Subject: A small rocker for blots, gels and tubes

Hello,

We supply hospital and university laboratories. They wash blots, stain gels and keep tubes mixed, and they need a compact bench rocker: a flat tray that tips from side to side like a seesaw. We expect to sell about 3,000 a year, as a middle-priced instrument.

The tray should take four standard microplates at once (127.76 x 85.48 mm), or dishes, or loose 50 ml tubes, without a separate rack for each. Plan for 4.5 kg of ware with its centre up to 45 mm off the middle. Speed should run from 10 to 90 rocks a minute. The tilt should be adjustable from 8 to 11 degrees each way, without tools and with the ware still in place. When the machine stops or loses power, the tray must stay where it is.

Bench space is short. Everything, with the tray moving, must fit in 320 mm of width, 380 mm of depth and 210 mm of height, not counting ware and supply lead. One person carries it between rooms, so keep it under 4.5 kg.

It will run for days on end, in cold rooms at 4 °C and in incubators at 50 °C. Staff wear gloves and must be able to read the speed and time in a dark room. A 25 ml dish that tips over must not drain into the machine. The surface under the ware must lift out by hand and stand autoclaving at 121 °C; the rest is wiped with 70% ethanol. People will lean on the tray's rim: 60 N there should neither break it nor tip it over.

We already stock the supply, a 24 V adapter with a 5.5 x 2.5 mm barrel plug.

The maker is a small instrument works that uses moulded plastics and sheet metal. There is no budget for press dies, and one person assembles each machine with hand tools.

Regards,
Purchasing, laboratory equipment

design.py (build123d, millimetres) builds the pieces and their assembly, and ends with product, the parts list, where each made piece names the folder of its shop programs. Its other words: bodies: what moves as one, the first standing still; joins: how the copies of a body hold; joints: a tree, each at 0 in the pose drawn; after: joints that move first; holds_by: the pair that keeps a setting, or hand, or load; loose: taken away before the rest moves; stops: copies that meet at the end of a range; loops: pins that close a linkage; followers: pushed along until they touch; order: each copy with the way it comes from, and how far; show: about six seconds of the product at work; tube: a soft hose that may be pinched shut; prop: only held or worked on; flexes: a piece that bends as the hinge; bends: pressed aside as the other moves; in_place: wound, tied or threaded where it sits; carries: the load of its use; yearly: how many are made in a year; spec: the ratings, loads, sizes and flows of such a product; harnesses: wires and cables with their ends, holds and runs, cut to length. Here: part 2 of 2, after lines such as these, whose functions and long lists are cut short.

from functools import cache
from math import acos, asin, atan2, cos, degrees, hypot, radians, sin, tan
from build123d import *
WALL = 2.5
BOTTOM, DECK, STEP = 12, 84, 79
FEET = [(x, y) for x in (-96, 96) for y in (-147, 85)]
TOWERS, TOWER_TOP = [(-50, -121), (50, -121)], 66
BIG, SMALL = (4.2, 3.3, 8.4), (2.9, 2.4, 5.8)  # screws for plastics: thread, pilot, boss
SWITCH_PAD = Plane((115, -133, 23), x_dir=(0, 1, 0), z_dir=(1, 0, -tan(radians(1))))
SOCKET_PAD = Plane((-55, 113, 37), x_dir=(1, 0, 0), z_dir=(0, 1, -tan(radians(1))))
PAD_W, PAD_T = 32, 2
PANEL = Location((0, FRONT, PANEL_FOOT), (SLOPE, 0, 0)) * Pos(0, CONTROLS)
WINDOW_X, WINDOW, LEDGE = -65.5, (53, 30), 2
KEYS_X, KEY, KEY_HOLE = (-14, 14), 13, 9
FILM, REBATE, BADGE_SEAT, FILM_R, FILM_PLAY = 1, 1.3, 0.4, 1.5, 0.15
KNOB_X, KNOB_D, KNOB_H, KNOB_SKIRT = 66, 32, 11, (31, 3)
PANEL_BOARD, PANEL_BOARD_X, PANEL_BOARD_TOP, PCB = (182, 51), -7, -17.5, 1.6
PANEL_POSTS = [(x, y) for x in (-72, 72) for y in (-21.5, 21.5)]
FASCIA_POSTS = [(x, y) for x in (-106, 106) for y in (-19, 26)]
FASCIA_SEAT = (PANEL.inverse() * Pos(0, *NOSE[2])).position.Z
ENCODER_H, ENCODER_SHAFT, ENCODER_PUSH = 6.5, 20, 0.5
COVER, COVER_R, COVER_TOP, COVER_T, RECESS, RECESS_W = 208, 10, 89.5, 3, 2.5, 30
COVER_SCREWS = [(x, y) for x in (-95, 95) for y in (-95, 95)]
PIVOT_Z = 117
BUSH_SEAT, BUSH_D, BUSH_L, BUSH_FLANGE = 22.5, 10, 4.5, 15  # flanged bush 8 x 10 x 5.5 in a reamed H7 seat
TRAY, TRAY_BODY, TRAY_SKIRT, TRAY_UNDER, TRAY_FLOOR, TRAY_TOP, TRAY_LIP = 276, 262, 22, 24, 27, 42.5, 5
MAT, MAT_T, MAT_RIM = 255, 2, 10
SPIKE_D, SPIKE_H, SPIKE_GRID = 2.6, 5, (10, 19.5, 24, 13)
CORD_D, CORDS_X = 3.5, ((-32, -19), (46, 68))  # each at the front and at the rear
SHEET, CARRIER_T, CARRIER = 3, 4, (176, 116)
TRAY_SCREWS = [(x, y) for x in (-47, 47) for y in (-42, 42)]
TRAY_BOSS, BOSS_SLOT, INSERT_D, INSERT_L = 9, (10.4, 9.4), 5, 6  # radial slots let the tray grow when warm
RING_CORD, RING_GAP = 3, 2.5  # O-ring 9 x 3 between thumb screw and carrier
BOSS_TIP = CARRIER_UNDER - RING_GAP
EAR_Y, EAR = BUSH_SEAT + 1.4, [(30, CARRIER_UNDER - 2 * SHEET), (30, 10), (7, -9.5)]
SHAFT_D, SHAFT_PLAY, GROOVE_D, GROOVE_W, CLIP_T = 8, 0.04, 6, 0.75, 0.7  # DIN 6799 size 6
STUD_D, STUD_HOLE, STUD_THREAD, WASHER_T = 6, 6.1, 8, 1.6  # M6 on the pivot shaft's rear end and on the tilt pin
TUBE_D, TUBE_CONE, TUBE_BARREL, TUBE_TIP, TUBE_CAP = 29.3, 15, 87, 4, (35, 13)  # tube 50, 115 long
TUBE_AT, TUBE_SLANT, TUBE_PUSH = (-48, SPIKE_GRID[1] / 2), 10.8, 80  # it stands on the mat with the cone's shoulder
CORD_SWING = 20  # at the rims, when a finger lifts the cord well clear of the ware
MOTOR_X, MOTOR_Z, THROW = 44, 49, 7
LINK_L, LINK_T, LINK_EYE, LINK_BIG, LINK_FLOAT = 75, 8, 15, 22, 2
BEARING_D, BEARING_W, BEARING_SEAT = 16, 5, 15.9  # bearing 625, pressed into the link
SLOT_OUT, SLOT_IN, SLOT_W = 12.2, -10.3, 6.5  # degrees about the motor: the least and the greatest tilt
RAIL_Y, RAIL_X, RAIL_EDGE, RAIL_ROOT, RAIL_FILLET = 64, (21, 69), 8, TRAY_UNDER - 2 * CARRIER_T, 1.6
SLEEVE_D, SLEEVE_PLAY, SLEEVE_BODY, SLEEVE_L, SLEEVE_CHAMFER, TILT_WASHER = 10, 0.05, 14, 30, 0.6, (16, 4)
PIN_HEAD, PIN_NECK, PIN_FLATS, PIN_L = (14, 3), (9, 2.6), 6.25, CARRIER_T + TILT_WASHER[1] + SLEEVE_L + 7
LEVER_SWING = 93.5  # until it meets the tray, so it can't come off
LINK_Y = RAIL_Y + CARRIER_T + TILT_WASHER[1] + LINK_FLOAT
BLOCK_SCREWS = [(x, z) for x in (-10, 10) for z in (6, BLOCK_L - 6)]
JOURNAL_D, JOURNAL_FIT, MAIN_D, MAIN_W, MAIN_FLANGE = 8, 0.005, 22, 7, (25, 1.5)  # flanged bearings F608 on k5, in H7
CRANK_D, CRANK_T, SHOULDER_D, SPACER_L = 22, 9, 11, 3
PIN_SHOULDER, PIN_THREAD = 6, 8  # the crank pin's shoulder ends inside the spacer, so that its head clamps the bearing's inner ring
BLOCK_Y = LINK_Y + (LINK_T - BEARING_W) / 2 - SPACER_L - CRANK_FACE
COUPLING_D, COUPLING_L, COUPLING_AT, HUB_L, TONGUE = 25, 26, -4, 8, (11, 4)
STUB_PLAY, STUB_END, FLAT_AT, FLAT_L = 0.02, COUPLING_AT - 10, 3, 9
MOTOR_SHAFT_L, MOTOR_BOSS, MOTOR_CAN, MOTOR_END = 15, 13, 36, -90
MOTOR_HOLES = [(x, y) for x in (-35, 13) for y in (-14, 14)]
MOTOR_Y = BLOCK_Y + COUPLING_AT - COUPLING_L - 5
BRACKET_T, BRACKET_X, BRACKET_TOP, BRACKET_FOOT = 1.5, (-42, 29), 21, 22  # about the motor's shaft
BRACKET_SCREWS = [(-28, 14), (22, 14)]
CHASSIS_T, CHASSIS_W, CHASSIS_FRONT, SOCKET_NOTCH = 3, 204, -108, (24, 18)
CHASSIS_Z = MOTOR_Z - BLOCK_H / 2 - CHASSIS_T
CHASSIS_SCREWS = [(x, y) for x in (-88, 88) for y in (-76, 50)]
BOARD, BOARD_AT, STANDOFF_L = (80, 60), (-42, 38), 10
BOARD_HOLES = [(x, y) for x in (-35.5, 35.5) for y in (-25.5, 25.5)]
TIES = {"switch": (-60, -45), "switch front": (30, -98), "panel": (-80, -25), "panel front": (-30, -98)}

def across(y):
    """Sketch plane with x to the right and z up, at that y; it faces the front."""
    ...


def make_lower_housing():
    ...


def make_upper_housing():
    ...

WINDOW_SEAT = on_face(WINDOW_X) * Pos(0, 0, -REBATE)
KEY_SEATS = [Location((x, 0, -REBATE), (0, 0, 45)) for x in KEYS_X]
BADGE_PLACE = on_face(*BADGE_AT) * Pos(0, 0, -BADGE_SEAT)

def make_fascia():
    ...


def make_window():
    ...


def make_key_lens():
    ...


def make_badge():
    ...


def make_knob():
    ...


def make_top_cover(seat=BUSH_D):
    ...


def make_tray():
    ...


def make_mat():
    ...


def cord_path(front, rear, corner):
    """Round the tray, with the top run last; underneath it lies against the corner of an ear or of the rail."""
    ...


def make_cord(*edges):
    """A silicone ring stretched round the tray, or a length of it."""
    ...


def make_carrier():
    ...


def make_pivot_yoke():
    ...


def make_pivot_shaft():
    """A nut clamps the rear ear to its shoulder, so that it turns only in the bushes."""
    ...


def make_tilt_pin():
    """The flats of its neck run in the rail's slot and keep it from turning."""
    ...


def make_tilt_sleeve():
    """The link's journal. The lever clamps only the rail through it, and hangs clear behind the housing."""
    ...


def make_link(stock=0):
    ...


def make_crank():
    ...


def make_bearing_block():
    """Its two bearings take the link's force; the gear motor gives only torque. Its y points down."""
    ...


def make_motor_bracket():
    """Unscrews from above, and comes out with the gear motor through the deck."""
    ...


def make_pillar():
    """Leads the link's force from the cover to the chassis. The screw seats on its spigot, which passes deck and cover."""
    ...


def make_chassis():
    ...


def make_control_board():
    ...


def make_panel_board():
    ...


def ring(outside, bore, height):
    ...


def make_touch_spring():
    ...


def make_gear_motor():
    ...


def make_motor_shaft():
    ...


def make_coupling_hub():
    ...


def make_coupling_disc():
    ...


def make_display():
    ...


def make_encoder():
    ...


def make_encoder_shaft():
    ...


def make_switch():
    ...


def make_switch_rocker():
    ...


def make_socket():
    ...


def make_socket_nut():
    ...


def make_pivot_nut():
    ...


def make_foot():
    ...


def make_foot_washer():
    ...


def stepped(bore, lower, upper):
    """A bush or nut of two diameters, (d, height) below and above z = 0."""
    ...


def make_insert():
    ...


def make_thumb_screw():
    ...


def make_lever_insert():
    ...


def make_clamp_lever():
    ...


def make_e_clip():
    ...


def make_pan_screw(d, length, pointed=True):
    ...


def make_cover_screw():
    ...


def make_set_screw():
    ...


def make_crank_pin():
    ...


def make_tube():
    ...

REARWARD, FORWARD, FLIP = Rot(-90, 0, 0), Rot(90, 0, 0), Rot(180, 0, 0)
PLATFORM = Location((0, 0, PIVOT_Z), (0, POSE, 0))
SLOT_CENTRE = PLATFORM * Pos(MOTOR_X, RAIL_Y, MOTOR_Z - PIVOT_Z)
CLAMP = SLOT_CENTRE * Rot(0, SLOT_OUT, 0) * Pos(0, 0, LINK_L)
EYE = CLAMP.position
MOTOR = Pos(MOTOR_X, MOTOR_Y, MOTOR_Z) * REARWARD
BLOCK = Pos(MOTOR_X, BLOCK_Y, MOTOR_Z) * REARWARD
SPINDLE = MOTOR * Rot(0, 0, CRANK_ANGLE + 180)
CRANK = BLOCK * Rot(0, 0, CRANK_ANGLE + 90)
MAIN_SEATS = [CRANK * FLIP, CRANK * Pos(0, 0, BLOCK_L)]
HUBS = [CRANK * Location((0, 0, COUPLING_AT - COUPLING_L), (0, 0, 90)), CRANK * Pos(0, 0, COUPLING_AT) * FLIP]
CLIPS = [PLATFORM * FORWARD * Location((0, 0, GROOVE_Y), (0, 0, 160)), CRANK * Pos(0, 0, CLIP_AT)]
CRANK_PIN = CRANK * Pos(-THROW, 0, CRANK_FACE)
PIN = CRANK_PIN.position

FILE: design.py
LINK = Location((PIN.X, LINK_Y + LINK_T / 2, PIN.Z), (0, degrees(atan2(EYE.X - PIN.X, EYE.Z - PIN.Z)), 0)) * FORWARD
SLEEVE = CLAMP * Pos(0, CARRIER_T + TILT_WASHER[1], 0) * REARWARD
LEVER = SLEEVE * Location((0, 0, SLEEVE_L), (0, 0, 90))
ENCODER = PANEL * Pos(KNOB_X, 0, PANEL_BOARD_TOP + ENCODER_H)
CONTROL = Pos(*BOARD_AT, CHASSIS_Z + STANDOFF_L)
SWITCH, SOCKET = SWITCH_PAD.location, SOCKET_PAD.location
TUBE = PLATFORM * Location((*TUBE_AT, TRAY_FLOOR + MAT_T), (0, TUBE_SLANT - 90, 0)) * Pos(TUBE_D / 2, 0, 0)
*LEFT_WRAP, LEFT_RUN = cord_path(*CORDS_X[0], (-EAR[0][0] - CORD_D / 2 - 0.1, EAR_Y + SHEET))
FRONT_SPAN, REAR_SPAN = LEFT_RUN.split(across(TUBE_AT[1]), Keep.BOTH)

if __name__ == "__main__":
    foot, foot_washer, key_lens, spring = make_foot(), make_foot_washer(), make_key_lens(), make_touch_spring()
    bush, clinch_nut = stepped(SHAFT_D + 0.03, (BUSH_D + 0.06, BUSH_L), (BUSH_FLANGE, 1)), stepped(4, (5.4, 0.9), (7.9, 2))
    standoff, clip, cover_screw, hub, set_screw = ring(4.2, 3, STANDOFF_L), make_e_clip(), make_cover_screw(), make_coupling_hub(), make_set_screw()
    insert, tray_ring, tray_screw = make_insert(), Torus((TRAY_BOSS + RING_CORD) / 2, RING_CORD / 2), make_thumb_screw()
    inner_ring, outer_ring = ring(12.5, JOURNAL_D, MAIN_W), stepped(12.6, (MAIN_D, MAIN_W - MAIN_FLANGE[1]), MAIN_FLANGE)
    long_screw, small_screw, pillar = make_pan_screw(BIG[0], 13), make_pan_screw(SMALL[0], 8), make_pillar()
    assembly = Compound(children=[
        Location() * make_lower_housing(),  # Lower housing-1
        Location() * make_upper_housing(),  # Upper housing-1
        Location() * make_top_cover(),  # Top cover-1
        *[Pos(*at, BOTTOM) * foot for at in FEET],  # Foot
        *[Pos(*at, BOTTOM) * foot_washer for at in FEET],  # Foot washer
        *[Pos(*at, BOTTOM - 3.4) * FLIP * long_screw for at in FEET],  # Foot screw
        *[Pos(*at, TOWER_TOP - WALL) * FLIP * long_screw for at in TOWERS],  # Housing screw
        *[Pos(*at, COVER_TOP - RECESS) * cover_screw for at in COVER_SCREWS],  # Cover screw
        SWITCH * make_switch(),  # Power switch-1
        SWITCH * Location((0, 0, 1), (0, -10, 0)) * make_switch_rocker(),  # Switch rocker-1
        SOCKET * make_socket(),  # DC socket-1
        SOCKET * Pos(0, 0, -PAD_T) * make_socket_nut(),  # Socket nut-1
        PANEL * make_fascia(),  # Fascia-1
        PANEL * WINDOW_SEAT * make_window(),  # Window-1
        *[PANEL * seat * key_lens for seat in KEY_SEATS],  # Key lens
        PANEL * BADGE_PLACE * make_badge(),  # Badge-1
        *[PANEL * Pos(*at, FASCIA_SEAT - WALL) * FLIP * small_screw for at in FASCIA_POSTS],  # Fascia screw
        PANEL * Pos(0, 0, PANEL_BOARD_TOP - PCB) * make_panel_board(),  # Panel board-1
        *[PANEL * Pos(*at, PANEL_BOARD_TOP - PCB) * FLIP * small_screw for at in PANEL_POSTS],  # Panel screw
        PANEL * Pos(WINDOW_X, 0, PANEL_BOARD_TOP) * make_display(),  # Display-1
        *[PANEL * Pos(x, 0, PANEL_BOARD_TOP) * spring for x in KEYS_X],  # Touch spring
        ENCODER * make_encoder(),  # Encoder-1
        ENCODER * make_encoder_shaft(),  # Encoder shaft-1
        PANEL * Pos(KNOB_X, 0) * make_knob(),  # Knob-1
        Location() * make_chassis(),  # Chassis-1
        *[Pos(*at, CHASSIS_Z + CHASSIS_T) * long_screw for at in CHASSIS_SCREWS],  # Chassis screw
        *[CONTROL * Pos(*at, -STANDOFF_L) * standoff for at in BOARD_HOLES],  # Standoff
        CONTROL * make_control_board(),  # Control board-1
        *[CONTROL * Pos(*at, PCB) * make_pan_screw(3, 8, False) for at in BOARD_HOLES],  # Board screw
        *[Pos(*at, CHASSIS_Z + CHASSIS_T) * pillar for at in COVER_SCREWS],  # Pillar
        *[Pos(*at, CHASSIS_Z) * FLIP * make_pan_screw(4, 10, False) for at in COVER_SCREWS],  # Pillar screw
        BLOCK * make_bearing_block(),  # Bearing block-1
        *[Pos(MOTOR_X + x, BLOCK_Y + z, CHASSIS_Z) * FLIP * make_pan_screw(4, 10, False) for x, z in BLOCK_SCREWS],  # Block screw
        Pos(MOTOR.position) * make_motor_bracket(),  # Motor bracket-1
        *[Pos(MOTOR_X + x, MOTOR_Y + y, CHASSIS_Z) * FLIP * clinch_nut for x, y in BRACKET_SCREWS],  # Clinch nut
        *[Pos(MOTOR_X + x, MOTOR_Y + y, CHASSIS_Z + CHASSIS_T + BRACKET_T) * make_pan_screw(4, 8, False) for x, y in BRACKET_SCREWS],  # Bracket screw
        MOTOR * make_gear_motor(),  # Gear motor-1
        *[MOTOR * Pos(*at, BRACKET_T) * make_pan_screw(4, 8, False) for at in MOTOR_HOLES],  # Motor screw
        SPINDLE * make_motor_shaft(),  # Motor shaft-1
        *[place * hub for place in HUBS],  # Coupling hub
        HUBS[0] * Pos(0, 0, HUB_L) * make_coupling_disc(),  # Coupling disc-1
        *[place * Location((FLAT_AT + 8, 0, HUB_L / 2), (0, 90, 0)) * set_screw for place in HUBS],  # Set screw
        CRANK * make_crank(),  # Crank-1
        *[seat * Pos(0, 0, MAIN_FLANGE[1] - MAIN_W) * inner_ring for seat in MAIN_SEATS],  # Main bearing inner ring
        *[seat * outer_ring for seat in MAIN_SEATS],  # Main bearing outer ring
        CRANK_PIN * Pos(0, 0, SPACER_L + BEARING_W - PIN_SHOULDER) * make_crank_pin(),  # Crank pin-1
        CRANK_PIN * ring(8, 5.1, SPACER_L),  # Spacer-1
        CRANK_PIN * Pos(0, 0, SPACER_L) * ring(8.5, 5, BEARING_W),  # Bearing inner ring-1
        CRANK_PIN * Pos(0, 0, SPACER_L) * ring(BEARING_D, 8.6, BEARING_W),  # Bearing outer ring-1
        LINK * make_link(),  # Link-1
        CLAMP * REARWARD * make_tilt_pin(),  # Tilt pin-1
        SLEEVE * FLIP * ring(TILT_WASHER[0], 6.2, TILT_WASHER[1]),  # Tilt washer-1
        SLEEVE * make_tilt_sleeve(),  # Tilt sleeve-1
        LEVER * make_lever_insert(),  # Lever insert-1
        LEVER * make_clamp_lever(),  # Clamp lever-1
        *[Pos(0, 0, PIVOT_Z) * way * Pos(0, 0, BUSH_SEAT) * bush for way in (FORWARD, REARWARD)],  # Bush
        PLATFORM * REARWARD * make_pivot_shaft(),  # Pivot shaft-1
        *[place * clip for place in CLIPS],  # E-clip
        PLATFORM * REARWARD * Pos(0, 0, EAR_Y + SHEET) * ring(12, 6.4, WASHER_T),  # Pivot washer-1
        PLATFORM * REARWARD * Pos(0, 0, EAR_Y + SHEET + WASHER_T) * make_pivot_nut(),  # Pivot nut-1
        PLATFORM * make_pivot_yoke(),  # Pivot yoke-1
        PLATFORM * make_carrier(),  # Carrier-1
        PLATFORM * make_tray(),  # Tray-1
        *[PLATFORM * Pos(*at, BOSS_TIP) * FLIP * insert for at in TRAY_SCREWS],  # Tray insert
        *[PLATFORM * Pos(*at, BOSS_TIP + RING_GAP / 2) * tray_ring for at in TRAY_SCREWS],  # Tray ring
        *[PLATFORM * Pos(*at, BOSS_TIP) * FLIP * tray_screw for at in TRAY_SCREWS],  # Tray screw
        PLATFORM * Pos(0, 0, TRAY_FLOOR) * make_mat(),  # Mat-1
        PLATFORM * make_cord(*LEFT_WRAP),  # Left cord-1
        PLATFORM * make_cord(FRONT_SPAN),  # Left cord front-1
        PLATFORM * make_cord(REAR_SPAN),  # Left cord rear-1
        PLATFORM * make_cord(*cord_path(*CORDS_X[1], (RAIL_X[1] + CORD_D / 2 + 0.2, RAIL_Y))),  # Right cord-1
        TUBE * make_tube(),  # Tube-1
    ])


def point(place, *offset):
    return [round(v, 3) for v in (place * Pos(*offset)).position]


def axis(place, *way):
    return [round(v, 5) for v in (place * Pos(*way)).position - place.position]


def copies(name, count=4):
    return [f"{name}-{i + 1}" for i in range(count)]


def made(name, material, finish):
    return {name: {"folder": name.lower().replace(" ", "_"), "material": material, "finish": finish}}


def unit(name, material, finish, grams, *threads):
    return {"bought": name, "material": material, "finish": finish, "grams": grams, "threads": list(threads)}


def thread(male, d, pitch, z0, z1, at=(0, 0)):
    return {"male": male, "d": d, "pitch": pitch, "from": [*at, z0], "to": [*at, z1]}


def put(names, way, travel):
    return {"put": [names] if isinstance(names, str) else names, "from": way, "travel": travel}


def tie(name):
    return {"tie": "Chassis-1", "at": [*TIES[name], CHASSIS_Z + CHASSIS_T + 3], "along": [0, 1, 0]}


def plug(ref, board="Control board-1"):
    return {"board": board, "ref": ref}


def wires(nets, far_end, kinds, amps):
    """Pin to pin from the control board; the pins after those in amps carry signals."""
    return [[net, f"board.{i + 1}", f"{far_end}.{i + 1}", kinds[i], amps[i] if i < len(amps) else 0.01] for i, net in enumerate(nets)]


ABOVE, BELOW, BEHIND, BEFORE = [0, 0, 1], [0, 0, -1], [0, 1, 0], [0, -1, 0]
OUTSIDE, INSIDE = axis(PANEL, 0, 0, 1), axis(PANEL, 0, 0, -1)
TRAY_UP, TRAY_DOWN = axis(PLATFORM, 0, 0, 1), axis(PLATFORM, 0, 0, -1)
GEAR_MOTOR = ("brushless worm gear motor 24 V 1.5 A, 58 x 40, self-locking 50:1, 0.9 N m at 110 rpm, shaft 8 mm, "
              "built-in driver with speed pulses, current limit and stall cut-out")
COUPLING = "Oldham coupling 25 x 26, bores 8, 3 N m, 1.5 mm of offset"
MAIN_BEARING = "flanged ball bearing F608-2RS, 8 x 22 x 7"
CLAMPING_LEVER = "tapped clamping lever M6, lever 45 mm, zinc"
ROTARY_ENCODER = "EC11 rotary encoder, 20 detents of 10 N mm, push switch 5 N"
ROCKER_SWITCH = "snap-in rocker switch, 1-pole 6 A, 3 N, for a 19.2 x 13 cut-out"
BARREL_SOCKET = "panel power jack with M12 nut, for a 5.5 x 2.5 barrel plug, 24 V 5 A"
RUBBER_FOOT = "rubber foot 20 x 12, screw hole M4, 9 kg"
ELASTIC_CORD = "elastic cord: silicone O-ring 160 x 3.5, 60 Shore A"
CORDS = ["Left cord-1", "Right cord-1"]
SPANS = {"cord front": "Left cord front-1", "cord rear": "Left cord rear-1"}
POWER_NETS, SWITCH_NETS = ["VIN", "GND"], ["FUSED", "+24V"]
MOTOR_NETS = ["+24V", "GND", "PWM", "DIR", "TACHO"]
PANEL_NETS = ["+5V", "GND", "MOSI", "SCK", "CS", "KEY1", "KEY2", "ENC_A", "ENC_B", "ENC_SW"]

product = {
    "name": "Compact digital platform rocker",
    "yearly": 3000,
    "pieces": {
        **made("Lower housing", "PP", "#4a4a50 plastic"),
        **made("Upper housing", "PP", "white plastic"),
        **made("Top cover", "PP-GF30", "white plastic"),
        **made("Fascia", "PC-ABS", "black plastic"),
        **made("Window", "PC", "black tinted clear"),
        **made("Key lens", "PC", "black tinted clear"),
        **made("Badge", "PC", "white plastic"),
        **made("Knob", "ABS", "white plastic"),
        **made("Tray", "PP", "black plastic"),
        **made("Mat", "silicone", "#f6f6f8 plastic"),  # soft white silicone, like the cords
        **made("Carrier", "mild steel S235", "light grey paint"),
        **made("Pivot yoke", "mild steel S235", "light grey paint"),
        **made("Chassis", "galvanised steel DX51D", "zinc steel"),
        **made("Motor bracket", "galvanised steel DX51D", "zinc steel"),
        **made("Bearing block", "aluminium 6061-T6", "aluminium"),
        **made("Pillar", "aluminium 6061-T6", "aluminium"),
        **made("Tilt pin", "stainless steel 303", "stainless steel"),
        **made("Pivot shaft", "stainless steel 303", "stainless steel"),
        **made("Tilt sleeve", "stainless steel 303", "stainless steel"),
        **made("Crank", "free-cutting steel 11SMnPb30", "blackened steel"),
        **made("Link", "acetal (POM)", "grey plastic"),
        **made("Control board", "FR4", "green plastic"),
        **made("Panel board", "FR4", "black plastic"),
        **made("Touch spring", "spring steel", "nickel"),
        **{name: unit(ELASTIC_CORD, "silicone", "#f4f0e4 plastic", grams)
           for name, grams in (("Left cord", 3.2), ("Left cord front", 1.5), ("Left cord rear", 1.3), ("Right cord", 6))},
        "Tube": {**unit("tube 50: conical 50 ml tube with screw cap, 29.3 x 115, filled with water", "PP", "clear", 63), "prop": True},
        "Gear motor": unit(GEAR_MOTOR, "steel and zinc", "steel", 410, *[thread(False, 4, 0.7, 0, -7.5, at) for at in MOTOR_HOLES]),
        "Motor shaft": unit(GEAR_MOTOR, "steel C45", "steel", 17),
        "Coupling hub": unit(COUPLING, "aluminium", "aluminium", 11,
                             {"male": False, "d": 4, "pitch": 0.7, "from": [COUPLING_D / 2, 0, HUB_L / 2], "to": [JOURNAL_D / 2, 0, HUB_L / 2]}),
        "Coupling disc": unit(COUPLING, "acetal (POM)", "black plastic", 4),
        "Display": unit("vacuum fluorescent display module 60 x 34, SPI, 5 V 0.75 W", "glass", "#10161c plastic", 28),
        "Encoder": unit(ROTARY_ENCODER, "zinc steel", "zinc steel", 4.5),
        "Encoder shaft": unit(ROTARY_ENCODER, "aluminium", "aluminium", 1.4),
        "Power switch": unit(ROCKER_SWITCH, "pa66", "black plastic", 2.8),
        "Switch rocker": unit(ROCKER_SWITCH, "pa66", "black plastic", 0.9),
        # The 24 V mains adapter that plugs in here is left out
        "DC socket": unit(BARREL_SOCKET, "pa6, glass-filled", "black plastic", 2.6, thread(True, 12, 1, -14, 0)),
        "Socket nut": unit(BARREL_SOCKET, "brass, nickel-plated", "nickel", 2, thread(False, 12, 1, -4.3, 0)),
        "Foot": unit(RUBBER_FOOT, "rubber", "grey rubber", 3.4),
        "Foot washer": unit(RUBBER_FOOT, "zinc steel", "zinc steel", 0.6),
        "Bush": unit("flanged plain bush 8 x 10 x 5.5, flange 15, plastic", "filled pa6 with solid lubricant", "dark grey plastic", 0.4),
        "Spacer": unit("steel spacer 5.1 x 8 x 3", "steel", "steel", 0.7),
        "Tilt washer": unit("stainless spacer 6.2 x 16 x 4", "stainless steel 303", "stainless steel", 5.4),
        "Crank pin": unit("shoulder screw 5 x 6, M4, 12.9", "alloy steel 12.9", "blackened steel", 3.4, thread(True, 4, 0.7, 0, -PIN_THREAD)),
        "Lever insert": unit(CLAMPING_LEVER, "mild steel", "blackened steel", 4.8, thread(False, STUD_D, 1, 0, 10)),
        "Clamp lever": unit(CLAMPING_LEVER, "zinc die casting", "grey paint", 20),
        "Bearing inner ring": {"bought": "BEARING 625"},
        "Bearing outer ring": {"bought": "BEARING 625"},
        "Main bearing inner ring": unit(MAIN_BEARING, "bearing steel 100Cr6", "steel", 4),
        "Main bearing outer ring": unit(MAIN_BEARING, "bearing steel 100Cr6", "steel", 9),
        "Pivot washer": {"bought": "ISO7089 M6", "finish": "stainless steel"},
        "Pivot nut": {"bought": "ISO4032 M6", "finish": "stainless steel"},
        "E-clip": {"bought": "DIN6799 6"},
        "Clinch nut": {"bought": "CLINCH M4"},
        "Standoff": {"bought": "STANDOFF M3x10"},
        "Set screw": {"bought": "ISO4026 M4x8"},
        "Tray insert": {"bought": "INSERT M4x6"},
        "Tray ring": {"bought": "ORING 9x3"},
        "Tray screw": unit("knurled thumb screw M4 x 6, low, head 16 x 3.5", "stainless steel 303", "blackened steel", 5.8, thread(True, 4, 0.7, 0, -INSERT_L)),
        **{f"{name} screw": {"bought": "TAPPING 4.2x13", "finish": "stainless steel"} for name in ("Foot", "Housing", "Chassis")},
        "Cover screw": unit("truss head screw M4 x 8, cross recess, JIS B 1111", "stainless steel 304", "stainless steel", 1.5, thread(True, 4, 0.7, 0, -8)),
        **{f"{name} screw": {"bought": "ISO7045 M4x10"} for name in ("Pillar", "Block")},
        **{f"{name} screw": {"bought": "ISO7045 M4x8"} for name in ("Motor", "Bracket")},
        **{f"{name} screw": {"bought": "TAPPING 2.9x8"} for name in ("Fascia", "Panel")},
        "Board screw": {"bought": "ISO7045 M3x8"},
    },
    "bodies": {
        "base": ["Lower housing-1"],
        "crank": ["Crank-1", "Motor shaft-1", "Coupling disc-1", "E-clip-2", "Crank pin-1", "Spacer-1", "Bearing inner ring-1",
                  *copies("Coupling hub", 2), *copies("Set screw", 2), *copies("Main bearing inner ring", 2)],
        "link": ["Link-1", "Bearing outer ring-1"],
        "platform": ["Carrier-1", "Pivot yoke-1", "Tray-1", "Mat-1", "Pivot shaft-1", "E-clip-1", "Pivot washer-1", "Pivot nut-1", *CORDS,
                     *copies("Tray insert"), *copies("Tray ring"), *copies("Tray screw")],
        "tilt pin": ["Tilt pin-1", "Tilt washer-1", "Tilt sleeve-1"],
        "lever": ["Lever insert-1", "Clamp lever-1"],
        "knob": ["Knob-1", "Encoder shaft-1"],
        "rocker": ["Switch rocker-1"],
        "tube": ["Tube-1"],
        **{name: [span] for name, span in SPANS.items()},
    },
    # The drive's screws and the pivot nut are locked with medium threadlocker, which is not listed as a join
    "joins": [
        *[[name, "Top cover-1", "press"] for name in copies("Bush", 2)],
        *[[name, "Tray-1", "press"] for name in copies("Tray insert")],  # pressed in hot
        *[[name, "Chassis-1", "press"] for name in copies("Standoff") + copies("Clinch nut", 2)],
        *[[name, "Fascia-1", "glue"] for name in ("Window-1", "Badge-1", *copies("Key lens", 2))],
        *[[name, "Panel board-1", "solder"] for name in ("Display-1", "Encoder-1", *copies("Touch spring", 2))],
        *[[name, "Tray-1", "tie"] for name in CORDS],  # closed rings, held by their own stretch
        ["Pivot yoke-1", "Carrier-1", "weld"],  # MIG, along the heel of both bends
        ["Bearing outer ring-1", "Link-1", "press"],
        *[[name, "Crank-1", "press"] for name in copies("Main bearing inner ring", 2)],
        ["Knob-1", "Encoder shaft-1", "press"],
        ["Power switch-1", "Lower housing-1", "snap"],
        ["Mat-1", "Tray-1", "rests"],
    ],
    "joints": [
        # The gear motor's worm locks itself, so the tray stays where it is stopped, also with the power off
        {"name": "motor", "type": "hinge", "on": "base", "moves": "crank", "at": point(MOTOR), "axis": BEHIND, "after": {"tilt": 0},
         "holds_by": ["Gear motor-1", "Motor shaft-1"]},
        {"name": "big end", "type": "hinge", "on": "crank", "moves": "link", "at": point(CRANK_PIN, 0, 0, SPACER_L + BEARING_W / 2), "axis": BEHIND},
        {"name": "seesaw", "type": "hinge", "on": "base", "moves": "platform", "at": [0, 0, PIVOT_Z], "axis": BEHIND},
        {"name": "clamp", "type": "screw", "on": "tilt pin", "moves": "lever", "at": point(LEVER), "axis": BEHIND, "pitch": 1, "range": [0, LEVER_SWING]},
        {"name": "tilt", "type": "hinge", "on": "platform", "moves": "tilt pin", "at": point(SLOT_CENTRE), "axis": BEFORE, "range": [0, SLOT_OUT - SLOT_IN],
         "after": {"clamp": 60}, "holds_by": ["Tilt washer-1", "Carrier-1"]},
        {"name": "dial", "type": "turn-slide", "on": "base", "moves": "knob", "at": point(ENCODER), "axis": INSIDE, "range": [0, ENCODER_PUSH],
         "holds_by": ["Encoder-1", "Encoder shaft-1"]},
        {"name": "power", "type": "hinge", "on": "base", "moves": "rocker", "at": point(SWITCH, 0, 0, 1), "axis": axis(SWITCH, 0, 1, 0), "range": [0, 20],
         "holds_by": ["Power switch-1", "Switch rocker-1"]},
        {"name": "ware", "type": "slide", "on": "platform", "moves": "tube", "at": point(TUBE), "axis": axis(PLATFORM, -1, 0, 0), "range": [-TUBE_PUSH, 0],
         "loose": True},
        *[{"name": name, "type": "hinge", "on": "platform", "moves": name, "at": point(PLATFORM, *rim), "axis": axis(PLATFORM, way, 0, 0),
           "range": [0, CORD_SWING], "flexes": SPANS[name]} for name, rim, way in zip(SPANS, LEFT_RUN.vertices().sort_by(Axis.Y), (1, -1))],
    ],
    "followers": [{"joint": name, "between": [span, "Tube-1"], "toward": -1} for name, span in SPANS.items()],
    "bends": [["Mat-1", "Tube-1"]],  # the tube brushes the spikes aside
    "loops": [{"between": ["link", "tilt pin"], "at": point(LINK, 0, LINK_L, 0), "axis": BEHIND}],
    "stops": [
        *[{"joint": "tilt", "at": end, "between": ["Tilt pin-1", "Carrier-1"]} for end in (0, SLOT_OUT - SLOT_IN)],
        {"joint": "clamp", "at": 0, "between": ["Lever insert-1", "Tilt sleeve-1"]},
        {"joint": "clamp", "at": LEVER_SWING, "between": ["Clamp lever-1", "Tray-1"]},
        {"joint": "dial.slide", "at": ENCODER_PUSH, "between": ["Encoder shaft-1", "Encoder-1"]},
    ],
    "order": [
        {"put": ["Lower housing-1"]},
        *[put([f"Foot-{n}", f"Foot washer-{n}"], BELOW, 15) for n in (1, 2, 3, 4)],
        put(copies("Foot screw"), BELOW, 25),
        put(["Power switch-1", "Switch rocker-1"], axis(SWITCH, 0, 0, 1), 30),
        put("DC socket-1", axis(SOCKET, 0, 0, 1), 30),
        {"put": ["Socket nut-1"], "path": [axis(SOCKET, 0, 0, -18), [0, 0, 60]]},
        {"group": "link", "steps": [{"put": ["Link-1"]}, put(["Bearing inner ring-1", "Bearing outer ring-1"], BEHIND, 15)]},
        {"group": "crank", "steps": [
            {"put": ["Crank-1"]},
            put(["Main bearing inner ring-2", "Main bearing outer ring-2"], BEFORE, 50),
            put("Bearing block-1", BEFORE, 50),
            put(["Main bearing inner ring-1", "Main bearing outer ring-1"], BEFORE, 25),
            put("E-clip-2", axis(CLIPS[1], -1, 0, 0), 40),
            put("Coupling hub-2", BEFORE, 15),
            put("Set screw-2", axis(HUBS[1], 1, 0, 0), 30),
            put("Spacer-1", BEHIND, 10),
            put("@link", BEHIND, 15),
            put("Crank pin-1", BEHIND, 25)]},
        {"group": "motor", "steps": [{"put": ["Motor bracket-1"]}, put(["Gear motor-1", "Motor shaft-1"], BEFORE, 30), put(copies("Motor screw"), BEHIND, 35),
                                     put("Coupling hub-1", BEHIND, 25), put("Set screw-1", axis(HUBS[0], 1, 0, 0), 30), put("Coupling disc-1", BEHIND, 10)]},
        {"group": "drive", "steps": [
            {"put": ["Chassis-1"]},
            put(copies("Standoff") + copies("Clinch nut", 2), BELOW, 15),
            put("@crank", ABOVE, 30),
            put(copies("Block screw"), BELOW, 20),
            {"put": ["@motor"], "path": [[0, -6, 0], [0, 0, 120]]},
            put(copies("Bracket screw", 2), ABOVE, 120),
            put(copies("Pillar"), ABOVE, 110),
            put(copies("Pillar screw"), BELOW, 20),
            put("Control board-1", ABOVE, 50),
            put(copies("Board screw"), ABOVE, 50)]},
        put("@drive", ABOVE, 80),
        put(copies("Chassis screw"), ABOVE, 80),
        {"group": "panel", "steps": [{"put": ["Panel board-1"]}, put(["Display-1", *copies("Touch spring", 2)], OUTSIDE, 10),
                                     put(["Encoder-1", "Encoder shaft-1"], OUTSIDE, 25)]},
        {"group": "fascia", "steps": [{"put": ["Fascia-1"]}, put(["Window-1", "Badge-1", *copies("Key lens", 2)], OUTSIDE, 10),
                                      put("@panel", INSIDE, 35), put(copies("Panel screw"), INSIDE, 15), put("Knob-1", OUTSIDE, 15)]},
        {"group": "top", "steps": [{"put": ["Upper housing-1"]}, put("@fascia", OUTSIDE, 30), put(copies("Fascia screw"), INSIDE, 50)]},
        put("@top", ABOVE, 120),
        put(copies("Housing screw", 2), BELOW, 80),

        {"group": "cover", "steps": [{"put": ["Top cover-1"]}, put("Bush-1", BEFORE, 10), put("Bush-2", BEHIND, 10)]},
        put("@cover", ABOVE, 70),
        put(copies("Cover screw"), ABOVE, 20),
        {"group": "carrier", "steps": [{"put": ["Carrier-1"]}, put("Pivot yoke-1", TRAY_DOWN, 40)]},
        put("@carrier", ABOVE, 50),
        put("Pivot shaft-1", BEFORE, 70),
        put("E-clip-1", axis(CLIPS[0], -1, 0, 0), 12),
        put("Pivot washer-1", BEHIND, 100),
        put("Pivot nut-1", BEHIND, 100),
        put("Tilt sleeve-1", BEHIND, 25),
        put("Tilt washer-1", [1, 0, 0], 60),
        {"put": ["Tilt pin-1"], "path": [[0, -PIN_L - 1, 0], [100, 0, 0]]},
        put(["Lever insert-1", "Clamp lever-1"], BEHIND, 25),
        {"group": "tray", "steps": [{"put": ["Tray-1"]}, put(copies("Tray insert"), TRAY_DOWN, 15)]},
        put("@tray", TRAY_UP, 30),
        *[{"put": [f"Tray {name}-{n}" for n in pair], "path": [axis(PLATFORM, 0, 0, -10), axis(PLATFORM, way, 0, 0)]}
          for name in ("ring", "screw") for pair, way in (((1, 2), -110), ((3, 4), 110))],
        put("Mat-1", TRAY_UP, 30),
        {"put": [*CORDS, *SPANS.values()], "in_place": "wound"},  # stretched and slipped over the tray from the side
        put("Tube-1", TRAY_UP, 30),
    ],
    "show": [{"move": {"ware": -TUBE_PUSH}, "seconds": 0.8},
             {"move": {"clamp": 60}, "seconds": 0.3}, {"move": {"tilt": SLOT_OUT - SLOT_IN}, "seconds": 0.6}, {"move": {"clamp": 0}, "seconds": 0.3},
             {"move": {"power": 20}, "seconds": 0.2}, {"light": True, "seconds": 0.2}, {"move": {"dial.turn": 120}, "seconds": 0.5},
             {"move": {"dial.slide": ENCODER_PUSH}, "seconds": 0.2}, {"move": {"dial.slide": 0}, "seconds": 0.2},
             {"move": {"motor": 1080, "tilt": SLOT_OUT - SLOT_IN}, "seconds": 4, "steady": True}],
    "carries": [{"on": ["Tray-1"], "newtons": 50}],
    "harnesses": [
        {"name": "Supply", "after": "Socket nut-1",  # soldered on the bench; its plug passes the socket's hole and nut
         "ends": {"board": {**plug("J1"), "after": "Chassis screw-1"},
                  "socket": {"on": "DC socket-1", "by": "solder", "at": point(SOCKET, 0, 0, -18), "out": axis(SOCKET, 0, 0, -1),
                             "pins": {"1": point(SOCKET, 0, 0, -18), "2": point(SOCKET, 0, -4, -18)}}},
         "runs": [["socket", 60, "board"]],
         "wires": wires(POWER_NETS, "socket", ["AWG22 red", "AWG22 black"], [1.6, 1.6])},
        {"name": "Switch", "after": "Board screw-1",  # tied to the chassis before that goes in
         "ends": {"board": plug("J2"),
                  "switch": {"on": "Power switch-1", "by": "spade 4.8", "at": point(SWITCH, 3.5, 0, -16), "out": axis(SWITCH, 0, 0, -1),
                             "pins": {"1": point(SWITCH, 0, 0, -16), "2": point(SWITCH, 7, 0, -16)}, "after": "Chassis screw-1"}},
         "holds": {"tie": tie("switch"), "front": tie("switch front")}, "runs": [["switch", 95, [45, -137, 27], "front", 120, "tie", 125, "board"]],
         "wires": wires(SWITCH_NETS, "switch", ["AWG20 red", "AWG20 orange"], [1.6, 1.6])},
        {"name": "Motor", "after": "Board screw-1",
         "ends": {"board": plug("J3"),
                  "motor": {"on": "Gear motor-1", "by": "lead", "at": point(MOTOR, MOTOR_END, -8, -MOTOR_CAN / 2), "out": [-1, 0, 0], "row": BEHIND, "pitch": 1.8}},
         "runs": [["motor", 50, "board"]],
         "wires": wires(MOTOR_NETS, "motor", [f"AWG22 {c}" for c in ("red", "black", "blue", "white", "yellow")], [1.5, 1.5])},
        {"name": "Panel", "after": "Board screw-1",  # its far end is plugged in as the top goes on
         "ends": {"board": plug("J4"), "panel": plug("J1", "Panel board-1")},
         "holds": {"tie": tie("panel"), "front": tie("panel front")}, "runs": [{"via": ["panel", 100, "front", 95, "tie", 60, "board"], "cover": "braid"}],
         "wires": wires(PANEL_NETS, "panel", [f"AWG26 {c}" for c in "red black brown orange yellow green blue violet grey white".split()], [0.2, 0.2])},
    ],
    "spec": {
        "size": [276, None, None], "grams": 3700, "volts": 24, "watts": 40, "rpm": 100, "range_c": [4, 60],
        "wetted": ["Mat-1", "Tray-1"], "meets": ["water", "ethanol", "bleach"],
        "work": [{"drive": "motor", "by": "motor", "out": "seesaw", "travel": 14, "newtons": 2500, "rated": 900}],  # as set; 26 at the slot's inner end
        "loads": [{"on": "Tray-1", "newtons": 50, "way": BELOW, "at": point(PLATFORM, 50, 0, TRAY_FLOOR)}],
        "acts": [
            {"act": "loosen the tilt clamp's lever", "joint": "clamp", "from": 0, "to": 60, "grip": "Clamp lever-1", "at": point(LEVER, 38, 0, 26),
             "hold": "Tray-1", "by": [["Lever insert-1", "Tilt sleeve-1"], ["Lever insert-1", "Tilt pin-1"]],
             "curve": [[0, 2000], [2, 1600], [10, 5], [60, 5]], "source": "worked"},
            {"act": "slide the tilt pin from 7 to 13 degrees", "joint": "tilt", "from": 0, "to": SLOT_OUT - SLOT_IN, "grip": "Clamp lever-1",
             "at": point(LEVER, 0, 0, 12), "hold": "Tray-1", "by": [["Tilt pin-1", "Carrier-1"]],
             "curve": [[0, 0.5], [2, 0.4], [SLOT_OUT - SLOT_IN, 0.4]], "source": "worked"},
            {"act": "set a filled plate on the spikes", "mate": "SBS plate", "grip": "Mat-1", "at": point(PLATFORM, -75, 0, TRAY_FLOOR + MAT_T + SPIKE_H),
             "hold": "Tray-1", "by": ["the plate's weight"], "curve": [[0, 0.8], [29, 0.8], [30, 0]], "source": "worked"},
            {"act": "stretch a cord over the ware", "joint": "ware", "from": 0, "to": -TUBE_PUSH, "grip": "Tube-1",
             "at": point(TUBE, 0, 0, TUBE_BARREL + TUBE_CAP[1] / 2), "hold": "Tray-1",
             "by": [*[[name, "Tube-1"] for name in (*SPANS.values(), "Mat-1")], "the cord's tension"],
             "curve": [[0, 0.3], [-4, 0.3], [-16, 5.2], [-17, 1.7], [-TUBE_PUSH, 3]], "source": "worked"},
            {"act": "key press: power switch on", "joint": "power", "from": 0, "to": 20, "grip": "Switch rocker-1", "at": point(SWITCH, 6, 0, 4.5),
             "hold": "Lower housing-1", "by": ["Power switch-1"], "curve": [[0, 0], [8, 3], [12, -1], [20, 0]], "source": "usual for such a switch"},
            {"act": "touch a key", "mate": "fingertip", "grip": "Key lens-1", "at": point(PANEL, KEYS_X[0], 0, FILM - REBATE), "hold": "Lower housing-1",
             "by": ["capacitive sensing, no travel"], "curve": [[0, 0], [0.1, 0.5]], "source": "usual for a touch key"},
            {"act": "knob detent", "joint": "dial.turn", "from": 0, "to": 36, "grip": "Knob-1", "at": point(PANEL, KNOB_X, 0, 7), "hold": "Lower housing-1",
             "by": ["Encoder-1"], "curve": [[0, 0], [5, 10], [13, -3], [18, 0], [23, 10], [31, -3], [36, 0]], "source": "usual for an EC11"},
            {"act": "key press: knob, to start or stop", "joint": "dial.slide", "from": 0, "to": ENCODER_PUSH, "grip": "Knob-1",
             "at": point(PANEL, KNOB_X, 0, KNOB_H), "hold": "Lower housing-1", "by": ["Encoder-1"],
             "curve": [[0, 0], [0.3, 5], [0.4, 3], [ENCODER_PUSH, 5]], "source": "usual for an EC11"},
            {"act": "draw the soft mat out under the cords, to wash it", "mate": "mat", "grip": "Mat-1", "at": point(PLATFORM, -MAT / 2 + 2, 0, TRAY_FLOOR + MAT_RIM),
             "hold": "Tray-1", "by": ["the mat's weight", "friction on the tray's rim"], "curve": [[0, 0], [20, 2], [MAT, 2]], "source": "worked"},
        ],
    },
}
